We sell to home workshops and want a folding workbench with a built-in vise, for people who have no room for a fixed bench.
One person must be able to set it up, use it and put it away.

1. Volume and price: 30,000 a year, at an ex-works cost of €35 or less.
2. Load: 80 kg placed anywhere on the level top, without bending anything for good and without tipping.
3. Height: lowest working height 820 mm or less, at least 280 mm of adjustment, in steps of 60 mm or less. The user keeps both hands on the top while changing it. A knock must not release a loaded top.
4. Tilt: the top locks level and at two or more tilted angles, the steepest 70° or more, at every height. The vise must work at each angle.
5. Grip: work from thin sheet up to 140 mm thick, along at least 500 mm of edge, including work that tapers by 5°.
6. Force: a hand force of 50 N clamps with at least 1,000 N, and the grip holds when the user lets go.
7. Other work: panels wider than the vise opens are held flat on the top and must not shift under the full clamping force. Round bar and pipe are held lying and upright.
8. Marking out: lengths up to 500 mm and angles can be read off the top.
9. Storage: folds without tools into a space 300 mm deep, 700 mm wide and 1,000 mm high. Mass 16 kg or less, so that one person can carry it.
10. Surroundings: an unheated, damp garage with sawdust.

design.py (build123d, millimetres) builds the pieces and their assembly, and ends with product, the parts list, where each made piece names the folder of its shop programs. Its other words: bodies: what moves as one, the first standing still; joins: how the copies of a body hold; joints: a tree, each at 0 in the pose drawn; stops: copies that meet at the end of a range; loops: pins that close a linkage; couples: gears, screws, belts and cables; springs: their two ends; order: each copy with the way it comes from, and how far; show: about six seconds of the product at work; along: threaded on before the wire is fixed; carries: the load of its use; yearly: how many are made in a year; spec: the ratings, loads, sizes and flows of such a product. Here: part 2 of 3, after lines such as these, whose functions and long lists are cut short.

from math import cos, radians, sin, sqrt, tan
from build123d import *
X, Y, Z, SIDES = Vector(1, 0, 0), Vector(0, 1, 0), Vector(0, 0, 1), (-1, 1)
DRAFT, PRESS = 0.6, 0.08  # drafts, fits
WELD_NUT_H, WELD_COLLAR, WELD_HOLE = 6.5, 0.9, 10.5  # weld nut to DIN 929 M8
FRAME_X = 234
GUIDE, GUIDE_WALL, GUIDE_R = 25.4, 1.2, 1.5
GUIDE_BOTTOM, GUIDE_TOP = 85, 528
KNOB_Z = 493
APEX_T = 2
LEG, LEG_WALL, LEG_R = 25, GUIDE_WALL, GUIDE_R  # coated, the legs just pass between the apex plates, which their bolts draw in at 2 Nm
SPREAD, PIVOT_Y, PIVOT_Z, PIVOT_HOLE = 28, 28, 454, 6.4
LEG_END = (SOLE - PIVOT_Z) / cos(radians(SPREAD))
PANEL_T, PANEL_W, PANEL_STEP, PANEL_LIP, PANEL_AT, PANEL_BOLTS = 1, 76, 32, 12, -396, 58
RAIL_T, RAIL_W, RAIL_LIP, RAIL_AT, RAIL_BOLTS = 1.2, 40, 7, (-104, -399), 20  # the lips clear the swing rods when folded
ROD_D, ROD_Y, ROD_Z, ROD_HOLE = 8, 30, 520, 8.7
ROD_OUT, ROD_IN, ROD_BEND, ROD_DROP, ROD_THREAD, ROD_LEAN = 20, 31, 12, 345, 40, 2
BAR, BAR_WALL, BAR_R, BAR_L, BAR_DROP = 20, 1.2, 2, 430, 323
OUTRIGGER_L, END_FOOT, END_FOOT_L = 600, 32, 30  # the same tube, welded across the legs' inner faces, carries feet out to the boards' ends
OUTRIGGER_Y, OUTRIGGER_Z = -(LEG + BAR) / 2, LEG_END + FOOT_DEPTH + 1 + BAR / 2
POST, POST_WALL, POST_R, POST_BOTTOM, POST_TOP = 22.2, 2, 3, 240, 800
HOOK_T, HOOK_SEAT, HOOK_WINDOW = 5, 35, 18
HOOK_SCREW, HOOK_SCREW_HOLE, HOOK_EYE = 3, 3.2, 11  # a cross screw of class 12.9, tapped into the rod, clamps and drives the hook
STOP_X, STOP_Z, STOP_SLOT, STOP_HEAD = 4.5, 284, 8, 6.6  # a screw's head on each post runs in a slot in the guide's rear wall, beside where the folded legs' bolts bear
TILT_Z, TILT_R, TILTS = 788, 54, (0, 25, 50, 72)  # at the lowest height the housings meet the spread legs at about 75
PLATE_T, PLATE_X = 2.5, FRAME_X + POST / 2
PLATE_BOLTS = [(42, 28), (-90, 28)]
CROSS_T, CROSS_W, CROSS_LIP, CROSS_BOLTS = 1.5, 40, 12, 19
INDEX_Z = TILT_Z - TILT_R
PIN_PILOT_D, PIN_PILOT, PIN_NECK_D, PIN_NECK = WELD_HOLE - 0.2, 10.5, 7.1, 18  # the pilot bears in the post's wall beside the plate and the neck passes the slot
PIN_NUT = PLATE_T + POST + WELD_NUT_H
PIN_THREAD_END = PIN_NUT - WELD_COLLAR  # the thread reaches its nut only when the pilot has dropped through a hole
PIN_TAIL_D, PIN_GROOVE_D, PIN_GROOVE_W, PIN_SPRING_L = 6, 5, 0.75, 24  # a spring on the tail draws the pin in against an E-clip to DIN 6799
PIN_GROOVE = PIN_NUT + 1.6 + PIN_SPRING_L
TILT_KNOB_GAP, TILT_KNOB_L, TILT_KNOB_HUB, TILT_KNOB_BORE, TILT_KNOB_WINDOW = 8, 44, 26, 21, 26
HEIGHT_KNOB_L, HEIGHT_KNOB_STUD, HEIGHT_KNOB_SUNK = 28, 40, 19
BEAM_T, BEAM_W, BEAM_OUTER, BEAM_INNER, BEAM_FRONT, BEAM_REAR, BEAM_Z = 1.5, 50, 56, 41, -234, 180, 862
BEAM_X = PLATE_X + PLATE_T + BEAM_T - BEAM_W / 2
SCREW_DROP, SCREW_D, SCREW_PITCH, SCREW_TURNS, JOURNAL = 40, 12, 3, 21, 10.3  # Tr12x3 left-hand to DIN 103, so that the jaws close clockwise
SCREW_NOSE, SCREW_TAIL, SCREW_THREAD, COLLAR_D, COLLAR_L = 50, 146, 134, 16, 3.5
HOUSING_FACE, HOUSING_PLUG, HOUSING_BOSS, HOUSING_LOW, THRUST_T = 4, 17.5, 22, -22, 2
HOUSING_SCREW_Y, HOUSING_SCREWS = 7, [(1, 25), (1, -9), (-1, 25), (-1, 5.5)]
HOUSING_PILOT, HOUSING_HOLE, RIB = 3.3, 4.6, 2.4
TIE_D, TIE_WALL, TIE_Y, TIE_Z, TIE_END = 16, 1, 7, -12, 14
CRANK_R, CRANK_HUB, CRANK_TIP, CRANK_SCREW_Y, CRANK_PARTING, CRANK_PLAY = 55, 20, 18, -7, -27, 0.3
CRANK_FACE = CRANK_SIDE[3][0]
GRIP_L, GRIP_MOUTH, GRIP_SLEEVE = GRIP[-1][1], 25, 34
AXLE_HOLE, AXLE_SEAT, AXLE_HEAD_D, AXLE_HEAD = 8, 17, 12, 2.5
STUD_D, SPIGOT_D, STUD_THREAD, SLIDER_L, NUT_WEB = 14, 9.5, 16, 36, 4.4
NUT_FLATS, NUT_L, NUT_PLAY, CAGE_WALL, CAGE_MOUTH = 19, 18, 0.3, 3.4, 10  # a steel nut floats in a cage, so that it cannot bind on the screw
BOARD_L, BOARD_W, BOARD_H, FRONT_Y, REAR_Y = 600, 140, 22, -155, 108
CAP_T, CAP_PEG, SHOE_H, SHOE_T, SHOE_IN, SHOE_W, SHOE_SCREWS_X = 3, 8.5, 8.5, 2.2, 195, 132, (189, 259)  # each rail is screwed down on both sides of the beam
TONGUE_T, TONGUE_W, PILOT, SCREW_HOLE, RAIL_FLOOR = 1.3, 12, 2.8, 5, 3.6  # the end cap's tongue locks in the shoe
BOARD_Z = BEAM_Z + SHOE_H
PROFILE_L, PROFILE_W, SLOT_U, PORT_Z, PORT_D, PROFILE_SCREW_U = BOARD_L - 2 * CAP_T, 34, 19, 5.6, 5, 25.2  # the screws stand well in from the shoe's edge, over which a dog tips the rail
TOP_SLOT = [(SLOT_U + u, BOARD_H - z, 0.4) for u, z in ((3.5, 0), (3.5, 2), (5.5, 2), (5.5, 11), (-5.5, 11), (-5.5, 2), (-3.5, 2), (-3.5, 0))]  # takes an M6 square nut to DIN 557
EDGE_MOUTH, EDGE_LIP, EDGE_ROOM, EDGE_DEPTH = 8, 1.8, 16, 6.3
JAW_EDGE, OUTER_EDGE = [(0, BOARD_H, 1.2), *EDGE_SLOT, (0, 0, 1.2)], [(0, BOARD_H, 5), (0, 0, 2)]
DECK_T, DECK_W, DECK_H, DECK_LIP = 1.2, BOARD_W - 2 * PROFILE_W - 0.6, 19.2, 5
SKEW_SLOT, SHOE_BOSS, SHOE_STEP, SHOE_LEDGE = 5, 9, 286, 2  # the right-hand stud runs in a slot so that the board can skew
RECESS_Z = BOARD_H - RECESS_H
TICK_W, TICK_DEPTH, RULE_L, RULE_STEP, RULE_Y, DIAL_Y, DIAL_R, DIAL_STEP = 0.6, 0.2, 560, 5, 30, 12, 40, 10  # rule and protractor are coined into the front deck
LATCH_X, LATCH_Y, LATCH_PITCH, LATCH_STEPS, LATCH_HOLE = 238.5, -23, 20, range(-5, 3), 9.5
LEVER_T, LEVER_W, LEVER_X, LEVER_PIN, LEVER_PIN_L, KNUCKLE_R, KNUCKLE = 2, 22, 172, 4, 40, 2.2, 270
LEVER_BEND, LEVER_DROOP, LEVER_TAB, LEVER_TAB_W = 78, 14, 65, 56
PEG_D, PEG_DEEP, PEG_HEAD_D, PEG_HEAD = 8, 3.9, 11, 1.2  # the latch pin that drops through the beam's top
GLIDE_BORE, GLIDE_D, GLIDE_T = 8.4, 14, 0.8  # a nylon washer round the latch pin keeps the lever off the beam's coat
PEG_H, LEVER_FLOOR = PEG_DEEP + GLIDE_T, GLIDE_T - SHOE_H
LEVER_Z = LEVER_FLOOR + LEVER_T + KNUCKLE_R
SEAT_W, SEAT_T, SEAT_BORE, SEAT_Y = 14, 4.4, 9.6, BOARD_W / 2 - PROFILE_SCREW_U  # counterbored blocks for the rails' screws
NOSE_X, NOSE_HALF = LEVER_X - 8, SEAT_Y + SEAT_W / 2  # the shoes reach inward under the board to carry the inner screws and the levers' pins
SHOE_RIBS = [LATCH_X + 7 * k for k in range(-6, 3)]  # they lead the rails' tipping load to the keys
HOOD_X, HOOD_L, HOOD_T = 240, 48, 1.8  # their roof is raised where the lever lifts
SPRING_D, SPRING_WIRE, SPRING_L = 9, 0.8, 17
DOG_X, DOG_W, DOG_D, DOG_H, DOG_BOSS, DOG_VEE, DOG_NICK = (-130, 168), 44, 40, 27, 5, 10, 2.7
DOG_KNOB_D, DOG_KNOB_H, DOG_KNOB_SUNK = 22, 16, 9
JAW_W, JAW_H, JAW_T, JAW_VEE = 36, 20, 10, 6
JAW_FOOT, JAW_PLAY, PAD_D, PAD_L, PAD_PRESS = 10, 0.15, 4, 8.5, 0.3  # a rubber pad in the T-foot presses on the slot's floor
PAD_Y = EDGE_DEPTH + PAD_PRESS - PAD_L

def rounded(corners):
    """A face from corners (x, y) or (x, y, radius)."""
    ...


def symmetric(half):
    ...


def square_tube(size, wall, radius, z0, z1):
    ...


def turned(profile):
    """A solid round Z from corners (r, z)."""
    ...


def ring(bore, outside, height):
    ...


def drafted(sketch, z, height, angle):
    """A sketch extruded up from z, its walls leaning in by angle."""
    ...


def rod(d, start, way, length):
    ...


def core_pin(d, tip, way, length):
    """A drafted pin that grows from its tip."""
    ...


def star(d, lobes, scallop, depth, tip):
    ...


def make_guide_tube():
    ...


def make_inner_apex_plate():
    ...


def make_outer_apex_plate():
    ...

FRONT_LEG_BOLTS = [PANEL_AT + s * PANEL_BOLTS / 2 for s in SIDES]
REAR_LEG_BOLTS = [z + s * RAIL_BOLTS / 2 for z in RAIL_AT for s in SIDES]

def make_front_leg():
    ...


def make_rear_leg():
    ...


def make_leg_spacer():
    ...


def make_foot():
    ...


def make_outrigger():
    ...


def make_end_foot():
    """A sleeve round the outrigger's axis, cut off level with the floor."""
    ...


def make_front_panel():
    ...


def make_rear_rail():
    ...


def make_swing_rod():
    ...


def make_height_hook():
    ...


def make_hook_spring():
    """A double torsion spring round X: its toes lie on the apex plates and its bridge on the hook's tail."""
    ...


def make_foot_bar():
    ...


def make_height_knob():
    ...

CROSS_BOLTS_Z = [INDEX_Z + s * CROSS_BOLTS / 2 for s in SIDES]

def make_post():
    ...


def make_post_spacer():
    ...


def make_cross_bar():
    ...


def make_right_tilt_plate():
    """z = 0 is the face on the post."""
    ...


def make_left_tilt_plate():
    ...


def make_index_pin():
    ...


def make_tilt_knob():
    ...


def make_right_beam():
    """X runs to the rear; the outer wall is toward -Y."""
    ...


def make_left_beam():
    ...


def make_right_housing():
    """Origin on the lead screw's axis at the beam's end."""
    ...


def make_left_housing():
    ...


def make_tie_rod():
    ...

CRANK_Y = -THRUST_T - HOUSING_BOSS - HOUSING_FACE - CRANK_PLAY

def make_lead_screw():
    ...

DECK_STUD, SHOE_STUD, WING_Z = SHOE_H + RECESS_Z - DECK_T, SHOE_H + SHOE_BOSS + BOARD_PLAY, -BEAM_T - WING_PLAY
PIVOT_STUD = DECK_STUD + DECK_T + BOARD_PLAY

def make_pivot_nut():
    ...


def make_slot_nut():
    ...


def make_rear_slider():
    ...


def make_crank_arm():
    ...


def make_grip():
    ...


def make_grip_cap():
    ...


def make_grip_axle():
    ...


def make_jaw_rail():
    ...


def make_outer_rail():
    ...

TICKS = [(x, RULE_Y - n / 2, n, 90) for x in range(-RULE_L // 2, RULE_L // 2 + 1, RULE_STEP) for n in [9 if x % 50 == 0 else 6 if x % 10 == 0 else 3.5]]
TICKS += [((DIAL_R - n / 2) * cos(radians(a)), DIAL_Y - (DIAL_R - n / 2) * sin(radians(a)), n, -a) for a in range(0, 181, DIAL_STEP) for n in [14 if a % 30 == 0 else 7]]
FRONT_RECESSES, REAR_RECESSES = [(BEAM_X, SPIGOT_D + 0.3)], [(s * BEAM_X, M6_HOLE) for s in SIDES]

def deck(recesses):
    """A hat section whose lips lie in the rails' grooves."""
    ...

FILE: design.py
def make_front_deck():
    with BuildPart() as p:
        add(deck(FRONT_RECESSES))
        add([Solid.make_box(n, TICK_W, TICK_DEPTH).moved(Pos(x, y) * Rot(Z=a) * Pos(-n / 2, -TICK_W / 2, -TICK_DEPTH)) for x, y, n, a in TICKS], mode=Mode.SUBTRACT)
    return p.part


def make_rear_deck():
    return deck(REAR_RECESSES)

def make_right_end_cap():
    """x = 0 is the face on the rails' ends."""
    jaw, outer = ([(s * (BOARD_W / 2 - u), z, r) for u, z, r in TOP_SLOT + edge] for s, edge in ((-1, JAW_EDGE), (1, OUTER_EDGE)))
    with BuildPart() as p:
        with BuildSketch(Plane.YZ):
            add(rounded(jaw + outer[::-1]))
        extrude(amount=CAP_T)
        add([core_pin(PORT_D - 0.08, (-CAP_PEG, s * (BOARD_W / 2 - SLOT_U), PORT_Z), X, CAP_PEG) for s in SIDES])
        chamfer(p.edges().group_by(Axis.X)[0], 0.6)
        Box(TONGUE_T, TONGUE_W, 2 * SHOE_T, align=(Align.MIN, Align.CENTER, Align.CENTER))
    return p.part


def make_left_end_cap():
    return mirror(make_right_end_cap(), Plane.YZ)


SHOE_HOLES = [(x, s * SEAT_Y) for s in SIDES for x in SHOE_SCREWS_X]
SHOE_HALF, SHOE_OUT = SHOE_W / 2, BOARD_L / 2


KEY_H, KEY_W = RECESS_Z - DECK_T, DECK_W - 2 * DECK_T - 0.4


def eye_outline(slot, d):
    with BuildSketch() as eye:
        with Locations((BEAM_X + slot / 2, 0)):
            SlotCenterToCenter(slot, d) if slot else Circle(d / 2)
    return eye.sketch


def shoe_eye(slot):
    """Narrowest on the beam, where the stud is strongest."""
    return drafted(eye_outline(slot, STUD_D + 0.3), -SHOE_H, SHOE_H + KEY_H, -DRAFT)


def seat_bores():
    return [core_pin(SEAT_BORE, (x, y, -SEAT_T), -Z, SHOE_H - SEAT_T) for x, y in SHOE_HOLES]


def shoe(corners, ribs, keys, slot=0):
    """A tray, open below, that slides on the beam. Its boss takes the board screw's pull, and its keys stand in the deck and take the thrust."""
    with BuildPart() as p:
        add(drafted(rounded(corners), -SHOE_H, SHOE_H, 1))
        with BuildSketch(Plane.XY.offset(-SHOE_H)):
            add(rounded([(x - SHOE_LEDGE * (x <= SHOE_IN), y * (1 + SHOE_LEDGE / SHOE_HALF), r) for x, y, r in corners]))
        extrude(amount=SHOE_T, taper=1)
        # Ribs, boss and keys
        with BuildSketch(mode=Mode.PRIVATE) as cells:
            offset(rounded(corners), -2.2, kind=Kind.INTERSECTION)
            for x0, x1, y0, y1 in ribs:
                with Locations(((x0 + x1) / 2, (y0 + y1) / 2)):
                    Rectangle(x1 - x0 + 2, y1 - y0 + 2, mode=Mode.SUBTRACT)
            with Locations((BEAM_X + slot / 2, 0)):
                RectangleRounded(STUD_D + 6 + slot, STUD_D + 6, 4, mode=Mode.SUBTRACT)
            with Locations(*SHOE_HOLES):
                Rectangle(SEAT_W, SEAT_W, mode=Mode.SUBTRACT)
        add([drafted(cell, -SHOE_H, SHOE_H - SHOE_T, 1) for cell in cells.faces()], mode=Mode.SUBTRACT)
        add(drafted(eye_outline(slot, STUD_D + 6.4), 0, SHOE_BOSS if slot else KEY_H, DRAFT))
        with BuildSketch():
            with Locations(*[(x, 0) for x in keys]):
                Rectangle(RIB, KEY_W)
        extrude(amount=KEY_H, taper=DRAFT)
        with BuildSketch():
            with Locations(((PROFILE_L + TONGUE_T) / 2, 0)):
                Rectangle(TONGUE_T + 0.4, TONGUE_W + 1)
        extrude(amount=-SHOE_H, taper=-DRAFT, mode=Mode.SUBTRACT)
        add([shoe_eye(slot), *seat_bores()], mode=Mode.SUBTRACT)
        with Locations(*SHOE_HOLES):
            Hole(SCREW_HOLE / 2)
    return p.part


def shoe_nose(x):
    return [(SHOE_IN, SHOE_HALF, 3), (SHOE_IN, NOSE_HALF, 3), (x, NOSE_HALF, 3), (x, -NOSE_HALF, 3), (SHOE_IN, -NOSE_HALF, 3), (SHOE_IN, -SHOE_HALF, 3)]


FRONT_SHOE = [(SHOE_OUT, -SHOE_HALF, 3), (SHOE_OUT, SHOE_HALF, 3), *shoe_nose(SHOE_SCREWS_X[0] - SEAT_W / 2)]
REAR_SHOE = [(SHOE_OUT, -SHOE_HALF, 3), (SHOE_OUT, 11, 3), (SHOE_STEP, 11, 3), (SHOE_STEP, SHOE_HALF, 3), *shoe_nose(NOSE_X)]


def front_shoe(slot):
    keys = [x for x in SHOE_RIBS if abs(x - BEAM_X) > STUD_D + SKEW_SLOT]
    ribs = [(NOSE_X, SHOE_OUT, y, y) for y in (-SEAT_Y, -20, 20, SEAT_Y)] + [(keys[0], keys[-1], 0, 0)] + [(x, x, -SHOE_HALF, SHOE_HALF) for x in SHOE_RIBS]
    return shoe(FRONT_SHOE, ribs, keys, slot)


def make_pivot_shoe():
    return front_shoe(0)


def make_slot_shoe():
    return front_shoe(SKEW_SLOT)


SPRING_FOOT = LEVER_FLOOR + LEVER_T + PEG_HEAD
SPRING_TOP = SPRING_FOOT + SPRING_L


def spring_pocket():
    return turned([(0, -SHOE_T), (PEG_HEAD_D / 2 + 0.8, -SHOE_T), (SPRING_D / 2 + 0.4, SPRING_TOP), (0, SPRING_TOP)]).moved(Pos(LATCH_X, LATCH_Y))


KEEPER_Y, KEEPER_Z, SADDLE_HALF = LATCH_Y + LEVER_PIN_L / 2 + 3.6, GLIDE_T - SHOE_T, LEVER_W / 2 + 3.5


def pin_saddle():
    """Cored from above through both ribs: the lever's pin lies in it with play, its ends under the roof."""
    half = LEVER_PIN / 2 + 0.1
    with BuildPart() as saddle:
        with BuildSketch(Plane.XZ.offset(-LATCH_Y)):
            with Locations((LEVER_X, LEVER_Z)):
                add(symmetric([(half + 0.05, 1 - LEVER_Z), (half, -half, half - 0.1)]))
        extrude(amount=SADDLE_HALF, both=True)
    return saddle.part


def roof_reliefs():
    """Cored from below: the way of the lever's pin on each side of the saddle, and the room under the hood."""
    with BuildPart() as reliefs:
        with BuildSketch(Plane.XY.offset(-SHOE_T)):
            for near, far in ((-SADDLE_HALF, -LEVER_PIN_L / 2 - 0.15), (SADDLE_HALF, 1.5 * LEVER_PIN_L + 2)):
                with Locations((LEVER_X, LATCH_Y + (near + far) / 2)):
                    Rectangle(2 * LEVER_PIN, abs(far - near))
        extrude(amount=GLIDE_T)
        with Locations((HOOD_X, LATCH_Y, -SHOE_T / 2)):
            Box(HOOD_L, LEVER_W + 0.5, SHOE_T)
    return reliefs.solids()


def make_right_rear_shoe():
    """The lever lies between two ribs; cross ribs back them against the clamping force. A third rib and a screw's head keep its pin in, and the end wall stops its lift."""
    keys, end = SHOE_RIBS[::2], SHOE_RIBS[-1]
    front, back = (LATCH_Y + s * (LEVER_W / 2 + 1.4) for s in SIDES)
    ribs = [(NOSE_X, end, y, y) for y in (front, back)] + [(NOSE_X, SHOE_STEP, SEAT_Y, SEAT_Y), (NOSE_X, end, *[LATCH_Y - LEVER_PIN_L / 2 - 1.3] * 2)]
    ribs += [(x, x, *span) for x in SHOE_RIBS for span in ((-SHOE_HALF, front), (back, SHOE_HALF))]
    with BuildPart() as p:
        add(shoe(REAR_SHOE, ribs, keys))
        with BuildSketch():
            with Locations((HOOD_X, LATCH_Y + 1)):
                RectangleRounded(HOOD_L + 4, LEVER_W + 5, 2)
        extrude(amount=HOOD_T, taper=DRAFT)
        with BuildSketch():
            with Locations((LATCH_X, LATCH_Y)):
                Circle(PEG_HEAD_D / 2 + 2.8)
        extrude(amount=SPRING_TOP + 2, taper=5)
        with BuildSketch():
            with Locations((LEVER_X, KEEPER_Y)):
                Circle(4)
        extrude(amount=SHOE_H, taper=DRAFT)
        add([spring_pocket(), pin_saddle(), *roof_reliefs(), core_pin(PILOT, (LEVER_X, KEEPER_Y, -SHOE_T), Z, SHOE_T + SHOE_H)], mode=Mode.SUBTRACT)
        with Locations((LEVER_X, LATCH_Y, 0)):
            Box(11, LEVER_W + 0.5, 2 * SHOE_T, mode=Mode.SUBTRACT)
    return p.part


def make_left_rear_shoe():
    return mirror(make_right_rear_shoe(), Plane.YZ)


LEVER_NECK, LEVER_FLARE, PEG_HOLE = 14, 32, PEG_D + 0.2


def make_release_lever():
    """x = 0 under the pivot pin, z = 0 on the glide."""
    mid, centre = LEVER_T / 2, LEVER_T + KNUCKLE_R
    tip = (LEVER_BEND + LEVER_TAB * cos(radians(LEVER_DROOP)), mid - LEVER_TAB * sin(radians(LEVER_DROOP)))
    with BuildPart() as p:
        with BuildSketch(Plane.XZ):
            with BuildLine():
                CenterArc((0, centre), KNUCKLE_R + mid, 270 - KNUCKLE, KNUCKLE)
                FilletPolyline((0, mid), (LEVER_BEND, mid), tip, radius=1.5 * LEVER_T)
            trace(line_width=LEVER_T)
        extrude(amount=LEVER_W / 2, both=True)
        with BuildSketch(Plane(Pos(LEVER_BEND, 0, mid) * Rot(Y=LEVER_DROOP))):
            half = [(LEVER_NECK, LEVER_W / 2), (LEVER_FLARE, LEVER_TAB_W / 2, 4), (LEVER_TAB, LEVER_TAB_W / 2, 4)]
            add(rounded(half + [(x, -y, *r) for x, y, *r in half[::-1]]))
        extrude(amount=mid, both=True)
        with Locations((LATCH_X - LEVER_X, 0, 0)):
            Hole(PEG_HOLE / 2)
    return p.part


LATCH_PIN = [(0, -PEG_H), (PEG_D / 2 - 0.5, -PEG_H), (PEG_D / 2, 0.5 - PEG_H), (PEG_D / 2, LEVER_T), (PEG_HEAD_D / 2, LEVER_T), (PEG_HEAD_D / 2, LEVER_T + PEG_HEAD), (0, LEVER_T + PEG_HEAD)]


def make_latch_pin():
    return turned(LATCH_PIN)

def dog_pocket():
    x0, x1, y0, y1 = 2.5 - DOG_W / 2, DOG_W / 2 - DOG_VEE - 3.2, 4.8 - DOG_D / 2, DOG_D / 2
    with BuildPart() as pocket:
        with BuildSketch():
            add(rounded([(x0, y0), (x1, y0), (x1, y1 - 2.5), (4, y1 - 2.5), (-8, y1 - 12.2), (x0, y1 - 3)]))
            Circle(6, mode=Mode.SUBTRACT)
            Rectangle(DOG_W, 2, mode=Mode.SUBTRACT)
            Rectangle(RIB, DOG_D, mode=Mode.SUBTRACT)
        extrude(amount=DOG_H - 3, taper=DRAFT)
    return pocket.part


def dog_bore():
    return turned([(0, 0), (3.5, 0), (3.2, DOG_H + DOG_BOSS), (0, DOG_H + DOG_BOSS)])


def dog_corner_cores():
    with BuildPart() as cores:
        with BuildSketch(Plane.XZ.offset(-DOG_D / 2 - 1)):
            x = DOG_W / 2 - DOG_VEE - 1
            for s in SIDES:
                add(rounded([(x, DOG_H / 2 + s * 11.3, 0.6), (x + 8, DOG_H / 2 + s * 11.3, 0.6), (x, DOG_H / 2 + s * 3.3, 0.6)]))
        extrude(amount=DOG_D - 4, taper=DRAFT)
    return cores.part


def make_dog():
    """A knurled face with two small vees toward -y, a level vee toward +x, an upright vee toward +y."""
    x, y, z = DOG_W / 2, DOG_D / 2, DOG_H / 2
    with BuildPart() as p:
        with BuildSketch():
            add(rounded([(-x, -y), (-4, -y), (0, DOG_NICK - y), (4, -y), (x, -y), (x, y), (3, y), (-8, y - 9), (-19, y), (-x, y)]))
        extrude(amount=DOG_H, taper=DRAFT)
        with BuildSketch(Plane.XY.offset(DOG_H)):
            Circle(7.7)
        extrude(amount=DOG_BOSS, taper=2)
        with BuildSketch(Plane.XZ):
            add(rounded([(x, z - DOG_VEE), (x, z + DOG_VEE), (x - DOG_VEE, z)]))
        extrude(amount=DOG_D, both=True, mode=Mode.SUBTRACT)
        with BuildSketch(Plane.YZ):
            add(rounded([(-y, z - 5), (DOG_NICK - y, z), (-y, z + 5)]))
        extrude(amount=DOG_W, both=True, mode=Mode.SUBTRACT)
        # The knurl as a field of diamond pits
        with BuildSketch(Plane.XZ.offset(y - 0.6)):
            with Locations(*[(s * (6.5 + 3.3 * i), z + t * (6.6 + 2.3 * j)) for s in SIDES for t in SIDES for j in range(3) for i in (k + j % 2 / 2 for k in range(5 - j % 2))]):
                RegularPolygon(1.2, 4)
        extrude(amount=1, mode=Mode.SUBTRACT)
        add([dog_pocket(), dog_corner_cores(), dog_bore()], mode=Mode.SUBTRACT)
    return p.part


def dog_knob_room():
    return turned([(6.9, 0), (8.6, 0), (8.35, DOG_KNOB_H - 4), (7.15, DOG_KNOB_H - 4)])


def make_dog_knob():
    with BuildPart() as p:
        add(drafted(star(DOG_KNOB_D, 8, 3.5, 0.9, 1.5), 0, DOG_KNOB_H, 1), rotation=(0, 0, 180 / 8))
        add(turned([(0, 0), (11.2, 0), (11.2, DOG_KNOB_H, 3), (0, DOG_KNOB_H)]), mode=Mode.INTERSECT)
        add(dog_knob_room(), mode=Mode.SUBTRACT)
        with Locations((0, 0, DOG_KNOB_SUNK)):
            add(hex_bolt(6, 50), mode=Mode.SUBTRACT)
    return p.part


def jaw_pockets():
    with BuildPart() as pockets:
        with BuildSketch(Plane.XZ):
            with GridLocations((JAW_W + JAW_FOOT) / 2 - 1.4, JAW_H - 7.6, 2, 2):
                Rectangle(11, 4.2)
        extrude(amount=JAW_VEE, taper=1)
        add(core_pin(PAD_D - 0.3, (0, PAD_Y, 0), Y, PAD_L))
    return pockets.part

def make_edge_jaw():
    """y = 0 on the rail's edge; the T-foot slides in the edge slot."""
    neck, head = EDGE_MOUTH / 2 - JAW_PLAY, EDGE_ROOM / 2 - JAW_PLAY
    half = [(JAW_VEE - JAW_T, 0), (-JAW_T, JAW_VEE + 1), (-JAW_T, JAW_H / 2, 1), (-JAW_PLAY - 0.1, JAW_H / 2), (-JAW_PLAY, 0)]
    with BuildPart() as p:
        with BuildSketch(Plane.YZ):
            add(rounded(half + [(y, -z, *r) for y, z, *r in half[-2:0:-1]]))
        extrude(amount=JAW_W / 2, both=True)
        with BuildSketch():
            Rectangle(JAW_W, 3 * JAW_T)
        extrude(amount=JAW_H / 2, both=True, taper=DRAFT, mode=Mode.INTERSECT)
        with BuildSketch():
            add(rounded([(-JAW_VEE, -JAW_T), (JAW_VEE, -JAW_T), (0, JAW_VEE + 0.5 - JAW_T)]))
        extrude(amount=JAW_H, both=True, mode=Mode.SUBTRACT)
        for outline, height in (([(JAW_FOOT / 2 - 1, -1), (JAW_FOOT / 2 - 1, EDGE_LIP + 1)], neck), ([(JAW_FOOT / 2, EDGE_LIP), (JAW_FOOT / 2, EDGE_DEPTH - 0.8)], head)):
            with BuildSketch():
                add(symmetric(outline))
            extrude(amount=height, both=True, taper=DRAFT)
        add(jaw_pockets(), mode=Mode.SUBTRACT)
    return p.part


# ---- Bought parts

HEX = {6: (10, 4), 8: (13, 5.3)}


def hexagon(flats, height):
    with BuildPart() as p:
        with BuildSketch():
            RegularPolygon(flats / 2, 6, major_radius=False)
        extrude(amount=height)
        add(turned([(0, 0), (flats, 0), (flats, height - flats * 0.29), (flats / 2, height), (0, height)]), mode=Mode.INTERSECT)
    return p.part


def hex_bolt(d, length):
    with BuildPart() as p:
        add([hexagon(*HEX[d]), rod(d, (0, 0, 0), (0, 0, -1), length)])
    return p.part


def hex_nut(d, flats, height, ring=0):
    with BuildPart() as p:
        add(hexagon(flats, height))
        if ring:
            add(rod(0.92 * flats, (0, 0, height), (0, 0, 1), ring))
        Hole(d / 2)
    return p.part


def weld_nut():
    """Its projections have melted; the collar stands in the hole."""
    with BuildPart() as p:
        add([hex_nut(8, 14, WELD_NUT_H), Pos(0, 0, -WELD_COLLAR) * ring(8, WELD_HOLE - 0.1, WELD_COLLAR)])
    return p.part


def e_clip():
    with BuildPart() as p:
        add(ring(PIN_GROOVE_D, 11, 0.7))
        Box(11, 4.1, 2, align=(Align.MIN, Align.CENTER, Align.CENTER), mode=Mode.SUBTRACT)
    return p.part


def cross_screw(d, length, head_d, head_h, point=0):
    tip = [(d / 2, point - length), (0.35, -length)] if point else [(d / 2, -length)]
    with BuildPart() as p:
        add(turned([(0, head_h), (head_d / 2, head_h, head_h / 2), (head_d / 2, 0), (d / 2, 0), *tip, (0, -length)]))
        with Locations((0, 0, head_h)), PolarLocations(0, 2, angular_range=180):
            Box(d, d / 5, head_h, mode=Mode.SUBTRACT)
    return p.part


def cap_screw(d, length, head_d, key):
    with BuildPart() as p:
        add([rod(head_d, (0, 0, 0), Z, d), rod(d, (0, 0, 0), -Z, length)])
        with BuildSketch(Plane.XY.offset(d)):
            RegularPolygon(key / 2, 6, major_radius=False)
        extrude(amount=-d / 2, mode=Mode.SUBTRACT)
    return p.part


def flange_screw():
    with BuildPart() as p:
        add(turned([(0, 3.3), (3, 3.3), (5, 1.2), (6.8, 1.2), (6.8, 0), (3, 0), (3, -14), (0, -14)]))
        with BuildSketch(Plane.XY.offset(3.3)):
            RegularPolygon(2, 6, major_radius=False)
        extrude(amount=-2.2, mode=Mode.SUBTRACT)
    return p.part


def square_nut():
    with BuildPart() as p:
        Box(10, 10, 5, align=(Align.CENTER, Align.CENTER, Align.MAX))
        Hole(3)
    return p.part


def tube_plug(size, wall, radius):
    with BuildPart() as p:
        with BuildSketch():
            RectangleRounded(size, size, radius)
        extrude(amount=2.5, taper=15)
        add(square_tube(size - 2 * wall + PRESS, 0.7, radius - wall, -7, 0))
    return p.part


def facing(x, y, z, way):
    """A place whose +z points along way."""
    return Plane((x, y, z), z_dir=way).location


APEX_OUT = GUIDE / 2 + APEX_T
SCREW_Z = BEAM_Z - SCREW_DROP
THRUST_Y = BEAM_FRONT + HOUSING_BOSS + THRUST_T
KNOB_X = PLATE_X + HEIGHT_KNOB_STUD

if __name__ == "__main__":
    edgewise = Plane.YZ.location
    rear = Pos(0, PIVOT_Y, PIVOT_Z) * Rot(X=SPREAD)
    front = Rot(Z=180) * rear
    pedal = Pos(0, ROD_Y, ROD_Z) * Rot(X=ROD_LEAN)
    cranks = [Pos(s * BEAM_X, THRUST_Y + CRANK_Y, SCREW_Z) for s in SIDES]
    grips = [c * facing(0, CRANK_FACE - CRANK_PLAY, -CRANK_R, -Y) for c in cranks]
    boards = front_board, rear_board = Pos(0, FRONT_Y, BOARD_Z) * Rot(Z=180), Pos(0, REAR_Y, BOARD_Z)
    dog_places = [(Pos(x, y, BOARD_Z) * Rot(Z=turn)) for y, turn in ((FRONT_Y, 180), (REAR_Y, 0)) for x in DOG_X]
    dogs = [d * Pos(0, SLOT_U - BOARD_W / 2, BOARD_H) for d in dog_places]
    levers = [rear_board * Pos(s * LEVER_X, LATCH_Y, LEVER_FLOOR) * Rot(Z=90 - 90 * s) for s in SIDES]
    tilt_pins = [facing(s * (PLATE_X + PLATE_T), 0, INDEX_Z, s * X) for s in SIDES]
    height_studs = [facing(s * KNOB_X, 0, KNOB_Z, s * X) for s in SIDES]

    guide, inner_apex, outer_apex, post = make_guide_tube(), make_inner_apex_plate(), make_outer_apex_plate(), make_post()
    front_leg, rear_leg, foot, rear_rail = make_front_leg(), make_rear_leg(), make_foot(), make_rear_rail()
    outrigger, end_foot = make_outrigger(), make_end_foot()
    swing_rod, hook, height_knob = make_swing_rod(), make_height_hook(), make_height_knob()
    hook_spring, index_pin, tilt_knob = make_hook_spring(), make_index_pin(), make_tilt_knob()
    lead_screw, slider = make_lead_screw(), make_rear_slider()
    crank_arm, grip, grip_cap, axle = make_crank_arm(), make_grip(), make_grip_cap(), make_grip_axle()
    jaw_rail, outer_rail, right_cap, left_cap = make_jaw_rail(), make_outer_rail(), make_right_end_cap(), make_left_end_cap()
    leg_spacer, post_spacer = make_leg_spacer(), make_post_spacer()
    latch_pin, lever, dog, dog_knob, edge_jaw = make_latch_pin(), make_release_lever(), make_dog(), make_dog_knob(), make_edge_jaw()
    m6x14, m6x35, m6x40, m6x50, m8x40 = hex_bolt(6, 14), hex_bolt(6, 35), hex_bolt(6, 40), hex_bolt(6, 50), hex_bolt(8, 40)
    lock6, lock8, thin8, weld8 = hex_nut(6, 10, 5.2, 1.8), hex_nut(8, 13, 6.8, 2.4), hex_nut(8, 13, 4), weld_nut()
    washer6, washer8, washer10 = ring(6.4, 12, 1.6), ring(8.4, 16, 1.6), ring(10.5, 20, THRUST_T)
    stop_screw, housing_screw = cross_screw(3.5, 9.5, STOP_HEAD, 2.9, 2.8), cross_screw(4.2, 13, 8, 3.5, 3.4)
    m4x16, board_screw, t_nut = cross_screw(4, 16, 8, 3.1), flange_screw(), square_nut()
    bar_plug, post_plug = tube_plug(BAR, BAR_WALL, BAR_R), tube_plug(POST, POST_WALL, POST_R)
    hook_screw, lever_pin, clip, lead_nut = cap_screw(HOOK_SCREW, 20, 5.5, 2.5), rod(LEVER_PIN, (0, 0, 0), Z, LEVER_PIN_L), e_clip(), hex_nut(SCREW_D, NUT_FLATS, NUT_L)
    spring, index_spring = (ring(SPRING_D - 2 * SPRING_WIRE, SPRING_D, length) for length in (SPRING_L, PIN_SPRING_L))
    pad, glide = rod(PAD_D, (0, PAD_Y, 0), Y, PAD_L), ring(GLIDE_BORE, GLIDE_D, GLIDE_T)

    assembly = Compound(children=[
        *[Pos(s * FRAME_X, 0, 0) * guide for s in SIDES],  # Guide tube
        *[Pos(s * (FRAME_X - APEX_OUT + APEX_T / 2) - APEX_T / 2, 0, 0) * edgewise * inner_apex for s in SIDES],  # Inner apex plate
        *[Pos(s * (FRAME_X + APEX_OUT - APEX_T / 2) - APEX_T / 2, 0, 0) * edgewise * outer_apex for s in SIDES],  # Outer apex plate
        *[facing(s * (FRAME_X + APEX_OUT), 0, KNOB_Z, s * X) * weld8 for s in SIDES],  # Apex weld nut
        *[facing(s * (FRAME_X + APEX_OUT), y * PIVOT_Y, PIVOT_Z, s * X) * m6x40 for y in SIDES for s in SIDES],  # Leg bolt
        *[facing(s * (FRAME_X - APEX_OUT), y * PIVOT_Y, PIVOT_Z, -s * X) * washer6 for y in SIDES for s in SIDES],  # Leg washer
        *[facing(s * (FRAME_X - APEX_OUT - 1.6), y * PIVOT_Y, PIVOT_Z, -s * X) * lock6 for y in SIDES for s in SIDES],  # Leg nut
        *[front * Pos(-s * FRAME_X, 0, 0) * front_leg for s in SIDES],  # Front leg
        *[rear * Pos(s * FRAME_X, 0, 0) * rear_leg for s in SIDES],  # Rear leg
        *[legs * Pos(way * s * FRAME_X, 0, LEG_END) * foot for legs, way in ((front, -1), (rear, 1)) for s in SIDES],  # Foot
        *[legs * Pos(0, OUTRIGGER_Y, OUTRIGGER_Z) * Rot(Y=90) * outrigger for legs in (front, rear)],  # Outrigger
        *[legs * Pos(way * s * (OUTRIGGER_L - END_FOOT_L) / 2, OUTRIGGER_Y, OUTRIGGER_Z) * end_foot for legs, way in ((front, -1), (rear, 1)) for s in SIDES],  # End foot
        *[legs * facing(way * s * OUTRIGGER_L / 2, OUTRIGGER_Y, OUTRIGGER_Z, way * s * X) * bar_plug for legs, way in ((front, -1), (rear, 1)) for s in SIDES],  # Outrigger plug
        *[legs * facing(s * FRAME_X, LEG / 2, z, -Y) * leg_spacer for legs, bolts in ((front, FRONT_LEG_BOLTS), (rear, REAR_LEG_BOLTS)) for z in bolts for s in SIDES],  # Leg spacer
        front * Pos(0, LEG / 2 + PANEL_T, PANEL_AT) * Rot(X=-90) * make_front_panel(),  # Front panel-1
        *[front * facing(s * FRAME_X, LEG / 2 + PANEL_T, z, Y) * m6x35 for z in FRONT_LEG_BOLTS for s in SIDES],  # Panel bolt
        *[front * facing(s * FRAME_X, -LEG / 2, z, -Y) * lock6 for z in FRONT_LEG_BOLTS for s in SIDES],  # Panel nut
        *[rear * Pos(0, LEG / 2 + RAIL_T, z) * Rot(X=-90) * rear_rail for z in RAIL_AT],  # Rear rail
        *[rear * facing(s * FRAME_X, LEG / 2 + RAIL_T, z, Y) * m6x35 for z in REAR_LEG_BOLTS for s in SIDES],  # Rail bolt
        *[rear * facing(s * FRAME_X, -LEG / 2, z, -Y) * lock6 for z in REAR_LEG_BOLTS for s in SIDES],  # Rail nut
        *[pedal * Rot(Z=90 - 90 * s) * Pos(FRAME_X, 0, 0) * swing_rod for s in SIDES],  # Swing rod
        *[Pos(s * FRAME_X - HOOK_T / 2, ROD_Y, ROD_Z) * edgewise * hook for s in SIDES],  # Height hook
        *[Pos(s * FRAME_X, ROD_Y, ROD_Z) * hook_spring for s in SIDES],  # Hook spring
        *[pedal * facing(s * FRAME_X, HOOK_EYE, 0, Y) * hook_screw for s in SIDES],  # Hook screw, thread lock
        pedal * Pos(0, 0, -BAR_DROP) * Rot(Y=90) * make_foot_bar(),  # Foot bar-1
        *[pedal * facing(s * BAR_L / 2, 0, -BAR_DROP, s * X) * bar_plug for s in SIDES],  # Bar plug
        *[pedal * facing(s * (FRAME_X - ROD_IN), 0, BAR / 2 - BAR_DROP, Z) * thin8 for s in SIDES],  # Bar nut
        *[pedal * facing(s * (FRAME_X - ROD_IN), 0, -BAR / 2 - BAR_DROP, -Z) * lock8 for s in SIDES],  # Bar lock nut
        *[place * m8x40 for place in height_studs],  # Height stud
        *[place * Pos(0, 0, -HEIGHT_KNOB_SUNK) * height_knob for place in height_studs],  # Height knob
        *[Pos(s * FRAME_X, 0, 0) * post for s in SIDES],  # Post
        *[Pos(s * FRAME_X, 0, POST_TOP) * post_plug for s in SIDES],  # Post plug
        *[facing(s * FRAME_X + STOP_X, POST / 2, STOP_Z, Y) * stop_screw for s in SIDES],  # Stop screw
        *[facing(s * (FRAME_X - POST / 2), 0, INDEX_Z, -s * X) * weld8 for s in SIDES],  # Post weld nut
        *[facing(s * FRAME_X, -POST / 2, z, Y) * post_spacer for z in CROSS_BOLTS_Z for s in SIDES],  # Post spacer
        Pos(0, -POST / 2 - CROSS_T, INDEX_Z) * Rot(X=90) * make_cross_bar(),  # Cross bar-1
        *[facing(s * FRAME_X, -POST / 2 - CROSS_T, z, -Y) * m6x35 for z in CROSS_BOLTS_Z for s in SIDES],  # Cross bar bolt
        *[facing(s * FRAME_X, POST / 2, z, Y) * lock6 for z in CROSS_BOLTS_Z for s in SIDES],  # Cross bar nut
        *[facing(s * (PLATE_X + PLATE_T), 0, TILT_Z, s * X) * washer8 for s in SIDES],  # Tilt washer
        *[facing(s * (PLATE_X + PLATE_T + 1.6), 0, TILT_Z, s * X) * m8x40 for s in SIDES],  # Tilt bolt
        *[facing(s * (FRAME_X - POST / 2), 0, TILT_Z, -s * X) * lock8 for s in SIDES],  # Tilt nut
        *[place * index_pin for place in tilt_pins],  # Index pin
        *[place * Pos(0, 0, TILT_KNOB_GAP) * Rot(Z=50) * tilt_knob for place in tilt_pins],  # Tilt knob
        *[place * Pos(0, 0, -PIN_NUT - 1.6) * washer6 for place in tilt_pins],  # Index washer
        *[place * Pos(0, 0, -PIN_GROOVE) * index_spring for place in tilt_pins],  # Index spring
        *[Plane((s * (PLATE_X + PLATE_T - PIN_GROOVE), 0, INDEX_Z), -Y, -s * X).location * clip for s in SIDES],  # Index clip
        Pos(-PLATE_X - PLATE_T, 0, TILT_Z) * edgewise * make_left_tilt_plate(),  # Left tilt plate-1
        Pos(PLATE_X, 0, TILT_Z) * edgewise * make_right_tilt_plate(),  # Right tilt plate-1
        Pos(-BEAM_X, 0, BEAM_Z) * Rot(Z=90) * make_left_beam(),  # Left beam-1
        Pos(BEAM_X, 0, BEAM_Z) * Rot(Z=90) * make_right_beam(),  # Right beam-1
        *[facing(s * (BEAM_X + BEAM_W / 2), y, TILT_Z + z, s * X) * washer6 for s in SIDES for y, z in PLATE_BOLTS],  # Beam washer
        *[facing(s * (BEAM_X + BEAM_W / 2 + 1.6), y, TILT_Z + z, s * X) * m6x14 for s in SIDES for y, z in PLATE_BOLTS],  # Beam bolt
        *[facing(s * PLATE_X, y, TILT_Z + z, -s * X) * lock6 for s in SIDES for y, z in PLATE_BOLTS],  # Beam nut
        Pos(-BEAM_X, BEAM_FRONT, SCREW_Z) * make_left_housing(),  # Left housing-1
        Pos(BEAM_X, BEAM_FRONT, SCREW_Z) * make_right_housing(),  # Right housing-1
        *[facing(s * (BEAM_X + out * BEAM_W / 2), BEAM_FRONT + HOUSING_SCREW_Y, SCREW_Z + z, s * out * X) * housing_screw for s in SIDES for out, z in HOUSING_SCREWS],  # Housing screw
        facing(0, BEAM_FRONT + TIE_Y, SCREW_Z + TIE_Z, X) * make_tie_rod(),  # Tie rod-1
        *[facing(s * BEAM_X, THRUST_Y, SCREW_Z, -Y) * washer10 for s in SIDES],  # Thrust washer

        *[Pos(s * BEAM_X, THRUST_Y, SCREW_Z) * Rot(X=-90) * lead_screw for s in SIDES],  # Lead screw
        *[c * crank_arm for c in cranks],  # Crank arm
        *[c * facing(-8, CRANK_SCREW_Y, 0, -X) * m4x16 for c in cranks],  # Crank screw, thread lock
        *[c * facing(0, CRANK_FACE + AXLE_SEAT, -CRANK_R, -Y) * axle for c in cranks],  # Grip axle
        *[g * Rot(Z=turn) * grip for g, turn in zip(grips, (45, 15))],  # Grip
        *[g * Pos(0, 0, GRIP_L) * grip_cap for g in grips],  # Grip cap
        Pos(-BEAM_X, FRONT_Y, BEAM_Z) * make_pivot_nut(),  # Pivot nut-1
        Pos(BEAM_X, FRONT_Y, BEAM_Z) * make_slot_nut(),  # Slot nut-1
        *[Pos(s * BEAM_X, FRONT_Y - NUT_L / 2, SCREW_Z) * Rot(X=-90) * lead_nut for s in SIDES],  # Lead nut
        Pos(BEAM_X, FRONT_Y, BEAM_Z + SHOE_STUD) * ring(6.4, 18, 1.6),  # Slot washer-1
        *[Pos(s * BEAM_X, REAR_Y, BEAM_Z) * slider for s in SIDES],  # Rear slider
        *[Pos(s * BEAM_X, y, BEAM_Z + z) * board_screw for y, heights in ((FRONT_Y, (PIVOT_STUD, SHOE_STUD + 1.6)), (REAR_Y, [DECK_STUD + DECK_T] * 2)) for s, z in zip(SIDES, heights)],  # Board screw
        *[b * Pos(0, -BOARD_W / 2, 0) * jaw_rail for b in boards],  # Jaw rail
        *[b * Rot(Z=180) * Pos(0, -BOARD_W / 2, 0) * outer_rail for b in boards],  # Outer rail
        front_board * Pos(0, 0, BOARD_H) * make_front_deck(),  # Front deck-1
        rear_board * Pos(0, 0, BOARD_H) * make_rear_deck(),  # Rear deck-1
        *[b * Pos(PROFILE_L / 2, 0, 0) * right_cap for b in boards],  # Right end cap
        *[b * Pos(-PROFILE_L / 2, 0, 0) * left_cap for b in boards],  # Left end cap
        front_board * make_pivot_shoe(),  # Pivot shoe-1
        front_board * Rot(Z=180) * make_slot_shoe(),  # Slot shoe-1
        rear_board * make_left_rear_shoe(),  # Left rear shoe-1
        rear_board * make_right_rear_shoe(),  # Right rear shoe-1
        *[b * facing(s * x, y, -SEAT_T, -Z) * housing_screw for b in boards for s in SIDES for x, y in SHOE_HOLES],  # Shoe screw
        *[place * lever for place in levers],  # Release lever
        *[place * Pos(LATCH_X - LEVER_X, 0, 0) * latch_pin for place in levers],  # Latch pin
        *[place * Pos(LATCH_X - LEVER_X, 0, -GLIDE_T) * glide for place in levers],  # Lever glide
        *[rear_board * facing(s * LEVER_X, LATCH_Y - LEVER_PIN_L / 2, LEVER_Z, Y) * lever_pin for s in SIDES],  # Lever pin
        *[rear_board * facing(s * LEVER_X, KEEPER_Y, KEEPER_Z, -Z) * stop_screw for s in SIDES],  # Keeper screw
        *[rear_board * Pos(s * LATCH_X, LATCH_Y, SPRING_FOOT) * spring for s in SIDES],  # Lever spring
        *[d * dog for d in dogs],  # Dog
        *[d * Pos(0, 0, DOG_H + DOG_BOSS) * dog_knob for d in dogs],  # Dog knob

        *[d * Pos(0, 0, DOG_H + DOG_BOSS + DOG_KNOB_SUNK) * m6x50 for d in dogs],  # Dog stud
        *[d * Pos(0, 0, -2) * t_nut for d in dogs],  # Dog nut
        *[d * Pos(0, -BOARD_W / 2, BOARD_H / 2) * edge_jaw for d in dog_places],  # Edge jaw
        *[d * Pos(0, -BOARD_W / 2, BOARD_H / 2) * pad for d in dog_places],  # Jaw pad
    ])


def made(material, finish, *names):
    return {name: {"folder": name.lower().replace(" ", "_"), "material": material, "finish": finish} for name in names}


def bought(part, *names, **more):
    return {name: {"bought": part, **more} for name in names}


def copies(numbers, *names):
    return [f"{name}-{n}" for name in names for n in numbers]


def thread(d, start, end, male=False):
    return [{"male": male, "d": d, "pitch": {6: 1, 8: 1.25, 12: SCREW_PITCH}[d], "from": start, "to": end}]


def put(way, travel, *names):
    return {"put": list(names), "from": way, "travel": travel}


def sideways(out, travel, name, left=(1,), right=(2,)):
    """Two steps: the left and the right copies, from outside (1) or inside (-1)."""
    return [put(-out * X, travel, *copies(left, name)), put(out * X, travel, *copies(right, name))]


def group(name, first, *steps):
    return {"group": name, "steps": [{"put": [first]}, *steps]}


BLACK, BLACK_PLASTIC, GREY, LIME = "#222124 paint", "#1c1c1e plastic", "#9a9b9c plastic", "#c6c42c plastic"
TUBE_STEEL, SHEET_STEEL, LEVER_STEEL, WIRE_STEEL, NYLON = "mild steel S235", "steel DC01", "structural steel S355", "cold-heading steel C10C", "PA6-GF30"
ROD_STEEL, ACETAL = "steel C45", "acetal (POM)"  # the rods are bright drawn, to bear a foot
POST_STEEL = "high-strength steel S500MC"  # a load on a front corner gives 337 MPa at the windows

pieces = {
    **made(TUBE_STEEL, BLACK, "Guide tube", "Front leg", "Rear leg", "Outrigger", "Foot bar", "Height hook", "Inner apex plate", "Outer apex plate", "Left beam", "Right beam"),
    **made(SHEET_STEEL, BLACK, "Front panel", "Rear rail", "Cross bar"),
    **made(LEVER_STEEL, BLACK, "Release lever"),
    **made(WIRE_STEEL, BLACK, "Latch pin"),
    **made(SHEET_STEEL, "#45464e paint", "Front deck", "Rear deck"),
    **made(POST_STEEL, "zinc steel", "Post"),
    **made(TUBE_STEEL, "zinc steel", "Left tilt plate", "Right tilt plate", "Leg spacer", "Post spacer"),
    **made(TUBE_STEEL, "chrome", "Tie rod"),
    **made(WIRE_STEEL, "zinc steel", "Index pin", "Lead screw", "Grip axle"),
    **made(ROD_STEEL, "zinc steel", "Swing rod"),
    **made("aluminium 6063-T6", "aluminium", "Jaw rail", "Outer rail"),
    **made(NYLON, BLACK_PLASTIC, "Left housing", "Right housing", "Crank arm", "Pivot nut", "Slot nut", "Rear slider", "Pivot shoe", "Slot shoe", "Left rear shoe", "Right rear shoe"),
    **made("ABS", BLACK_PLASTIC, "Left end cap", "Right end cap"),
    **made("ABS", LIME, "Grip", "Grip cap", "Dog"),
    **made("ABS", GREY, "Height knob", "Tilt knob", "Dog knob"),
    **made("rubber NBR", "black rubber", "Foot", "End foot"),
    **made(ACETAL, BLACK_PLASTIC, "Edge jaw"),
    **made("spring steel", "zinc steel", "Lever spring", "Index spring", "Hook spring"),
    **bought("ISO4017 M6x14", "Beam bolt"),
    **bought("ISO4017 M6x35", "Panel bolt", "Rail bolt", "Cross bar bolt"),
    **bought("ISO4017 M6x40", "Leg bolt"),
    **bought("ISO4017 M6x50", "Dog stud"),
    **bought("ISO4017 M8x40", "Height stud", "Tilt bolt"),
    **bought("ISO7040 M6", "Leg nut", "Panel nut", "Rail nut", "Cross bar nut", "Beam nut"),
    **bought("ISO7040 M8", "Tilt nut", "Bar lock nut"),
    **bought("ISO4035 M8", "Bar nut"),
    **bought("ISO7089 M6", "Beam washer", "Leg washer", "Index washer"),
    **bought("large washer ISO 7093 M6", "Slot washer", material=TUBE_STEEL, finish="zinc steel"),
    **bought("ISO7089 M8", "Tilt washer"),
    **bought("ISO7089 M10", "Thrust washer"),
    **bought("DIN6799 5", "Index clip", finish="zinc steel"),
    **bought("ISO2338 4x40", "Lever pin", finish="zinc steel"),
    **bought("ISO7045 M4x16", "Crank screw, thread lock"),
    **bought("ISO4762 M3x20", "Hook screw, thread lock", finish="zinc steel"),
    **bought("TAPPING 3.5x9.5", "Keeper screw", "Stop screw"),
    **bought("TAPPING 4.2x13", "Housing screw", "Shoe screw", finish="zinc steel"),
    **bought("weld nut DIN 929 M8", "Apex weld nut", material=TUBE_STEEL, finish=BLACK, threads=thread(8, [0, 0, -WELD_COLLAR], [0, 0, WELD_NUT_H])),
    **bought("weld nut DIN 929 M8", "Post weld nut", material=TUBE_STEEL, finish="zinc steel", threads=thread(8, [0, 0, -WELD_COLLAR], [0, 0, WELD_NUT_H])),
    **bought("hexagon nut Tr12x3 LH, 19 x 18", "Lead nut", material=TUBE_STEEL, finish="zinc steel", threads=thread(SCREW_D, [0, 0, 0], [0, 0, NUT_L])),
    **bought("square nut DIN 557 M6", "Dog nut", material=TUBE_STEEL, finish="zinc steel", threads=thread(6, [0, 0, -5], [0, 0, 0])),
    **bought("flanged button screw ISO 7380-2 M6x14 with locking patch", "Board screw", material="bolt steel 23MnB4", finish="zinc steel", threads=thread(6, [0, 0, 0], [0, 0, -14], True)),
    **bought("round cord NBR 70, 4 mm", "Jaw pad", material="rubber NBR", finish="black rubber"),
    **bought("self-adhesive nylon washer 8.4 x 14 x 0.8", "Lever glide", material="PA6", finish=BLACK_PLASTIC),
    **bought("square tube plug 20 x 20", "Bar plug", "Outrigger plug", material="LDPE", finish=BLACK_PLASTIC),
    **bought("square tube plug 7/8 in", "Post plug", material="LDPE", finish=BLACK_PLASTIC),
}
pieces["Lead screw"]["threads"] = thread(SCREW_D, [0, 0, SCREW_TAIL - SCREW_THREAD], [0, 0, SCREW_TAIL], True)
pieces["Swing rod"]["threads"] = thread(8, [-ROD_IN, 0, -ROD_DROP], [-ROD_IN, 0, ROD_THREAD - ROD_DROP], True)
pieces["Index pin"]["threads"] = thread(8, [0, 0, -PIN_THREAD_END], [0, 0, -PIN_NECK], True)

BOTH, FOUR, EIGHT = (1, 2), (1, 2, 3, 4), range(1, 9)
HANDS, RUNNERS = [("left", 1, -1), ("right", 2, 1)], ("Pivot nut-1", "Slot nut-1")
FRONT_FOLD, REAR_FOLD, PEDAL, LEVER_LIFT, SKEW = 27, 24.2, 13.9, 4, 8
TILT_RANGE, PIN_OUT = [-0.5, TILTS[-1] + 2.5], 10 * 360
LOWEST, SLACKEN, UNSCREW = GUIDE_TOP - INDEX_Z + CROSS_W / 2, 3 * 360, 9 * 360
CRANKED = 360 * SCREW_TURNS
REAR_RANGE = [LATCH_STEPS[0] * LATCH_PITCH, LATCH_STEPS[-1] * LATCH_PITCH]
FRONT_OUT, REAR_OUT = (Vector(0, s * cos(radians(SPREAD)), sin(radians(SPREAD))) for s in SIDES)
ROD_DOWN = Vector(0, sin(radians(ROD_LEAN)), -cos(radians(ROD_LEAN)))
SPRING_Y = REAR_Y + LATCH_Y
DOGS = [(board, rail, s, [x, y, BOARD_Z + BOARD_H]) for board, rail, y in (
    ("front board", "Jaw rail-1", FRONT_Y + BOARD_W / 2 - SLOT_U), ("rear board", "Jaw rail-2", REAR_Y - BOARD_W / 2 + SLOT_U)) for s, x in zip(SIDES, DOG_X)]

bodies = {
    "frame": copies(BOTH, "Guide tube", "Inner apex plate", "Outer apex plate", "Apex weld nut") + copies(FOUR, "Leg bolt", "Leg washer", "Leg nut"),
    "front legs": copies(BOTH, "Front leg", "Foot", "End foot", "Outrigger plug") + copies(FOUR, "Leg spacer", "Panel bolt", "Panel nut") + ["Front panel-1", "Outrigger-1"],
    "rear legs": copies(BOTH, "Rear leg", "Rear rail") + copies(EIGHT, "Rail bolt", "Rail nut") + copies((3, 4), "Foot", "End foot", "Outrigger plug") + copies(range(5, 13), "Leg spacer") + ["Outrigger-2"],
    "pedal": copies(BOTH, "Swing rod", "Height hook", "Hook spring", "Hook screw, thread lock", "Bar plug", "Bar nut", "Bar lock nut") + ["Foot bar-1"],
    "posts": copies(BOTH, "Post", "Post plug", "Stop screw", "Post weld nut", "Index washer", "Index spring", "Tilt washer", "Tilt bolt", "Tilt nut") + copies(FOUR, "Post spacer", "Cross bar bolt", "Cross bar nut") + ["Cross bar-1"],
    "top": copies(BOTH, "Thrust washer") + copies(FOUR, "Beam washer", "Beam bolt", "Beam nut") + copies(EIGHT, "Housing screw")
    + copies([1], "Left tilt plate", "Right tilt plate", "Left beam", "Right beam", "Left housing", "Right housing", "Tie rod"),
    "left nut": copies([1], "Pivot nut", "Lead nut", "Board screw"),
    "right nut": ["Slot nut-1", "Lead nut-2", "Slot washer-1", "Board screw-2"],
    "front board": copies([1], "Front deck", "Jaw rail", "Outer rail", "Left end cap", "Right end cap", "Pivot shoe", "Slot shoe") + copies(EIGHT, "Shoe screw"),
    "rear board": copies([1], "Rear deck", "Left rear shoe", "Right rear shoe") + copies([2], "Jaw rail", "Outer rail", "Left end cap", "Right end cap")
    + copies(BOTH, "Rear slider", "Lever pin", "Keeper screw", "Lever spring") + copies((3, 4), "Board screw") + copies(range(9, 17), "Shoe screw"),
    **{f"{hand} {body}": copies([n], *names) for hand, n, s in HANDS for body, names in {
        "height knob": ("Height stud", "Height knob"), "tilt knob": ("Index pin", "Index clip", "Tilt knob"), "lever": ("Release lever", "Latch pin", "Lever glide"),
        "crank": ("Lead screw", "Crank arm", "Crank screw, thread lock", "Grip axle"), "grip": ("Grip", "Grip cap")}.items()},
    **{f"{body} {n}": copies([n], *names) for n in FOUR for body, names in {"dog slider": ("Dog nut",), "dog knob": ("Dog knob", "Dog stud"), "dog": ("Dog",), "edge jaw": ("Edge jaw", "Jaw pad")}.items()},
}

joins = [
    *[[f"{a}-{n}", f"{b}-{n}", how] for n in BOTH for a, b, how in (
        ("Inner apex plate", "Guide tube", "weld"), ("Outer apex plate", "Guide tube", "weld"),  # spot welds on a mandrel, above and below the knob and between the pivots, so that no bead stands where the legs bear
        ("Apex weld nut", "Outer apex plate", "weld"), ("Post weld nut", "Post", "weld"), ("Latch pin", "Release lever", "weld"),  # projection welds
        ("Foot", "Front leg", "press"), ("Lever glide", "Release lever", "glue"),  # the glide's acrylic backing; the latch pin locates it
        ("Height knob", "Height stud", "overmould"), ("Tilt knob", "Index pin", "overmould"),
        ("Index clip", "Index pin", "snap"), ("Grip axle", "Crank arm", "press"), ("Post plug", "Post", "press"),
        ("Grip cap", "Grip", "weld"),
        # The pegs only keep a cap from rattling; its tongue in the shoe holds it on
        *[(f"{hand} end cap", f"{rail} rail", "press") for hand in ("Left", "Right") for rail in ("Jaw", "Outer")])],
    *[[f"Foot-{n + 2}", f"Rear leg-{n}", "press"] for n in BOTH],
    *[[f"Outrigger-{k}", f"{legs} leg-{n}", "weld"] for k, legs in ((1, "Front"), (2, "Rear")) for n in BOTH],
    *[[f"{name}-{n}", f"Outrigger-{(n + 1) // 2}", "press"] for name in ("End foot", "Outrigger plug") for n in FOUR],
    *[[f"Bar plug-{n}", "Foot bar-1", "press"] for n in BOTH],
    *[[f"{a}-{n}", f"{b}-{n}", how] for n in FOUR for a, b, how in (("Dog knob", "Dog stud", "overmould"), ("Jaw pad", "Edge jaw", "press"))],
]


def joint(name, kind, on, at, axis, span=None, moves=None, **more):
    return {"name": name, "type": kind, "on": on, "moves": moves or name, "at": at, "axis": axis, **({"range": span} if span else {}), **more}


def both(name, value):
    return {f"{hand} {name}": value for hand, n, s in HANDS}
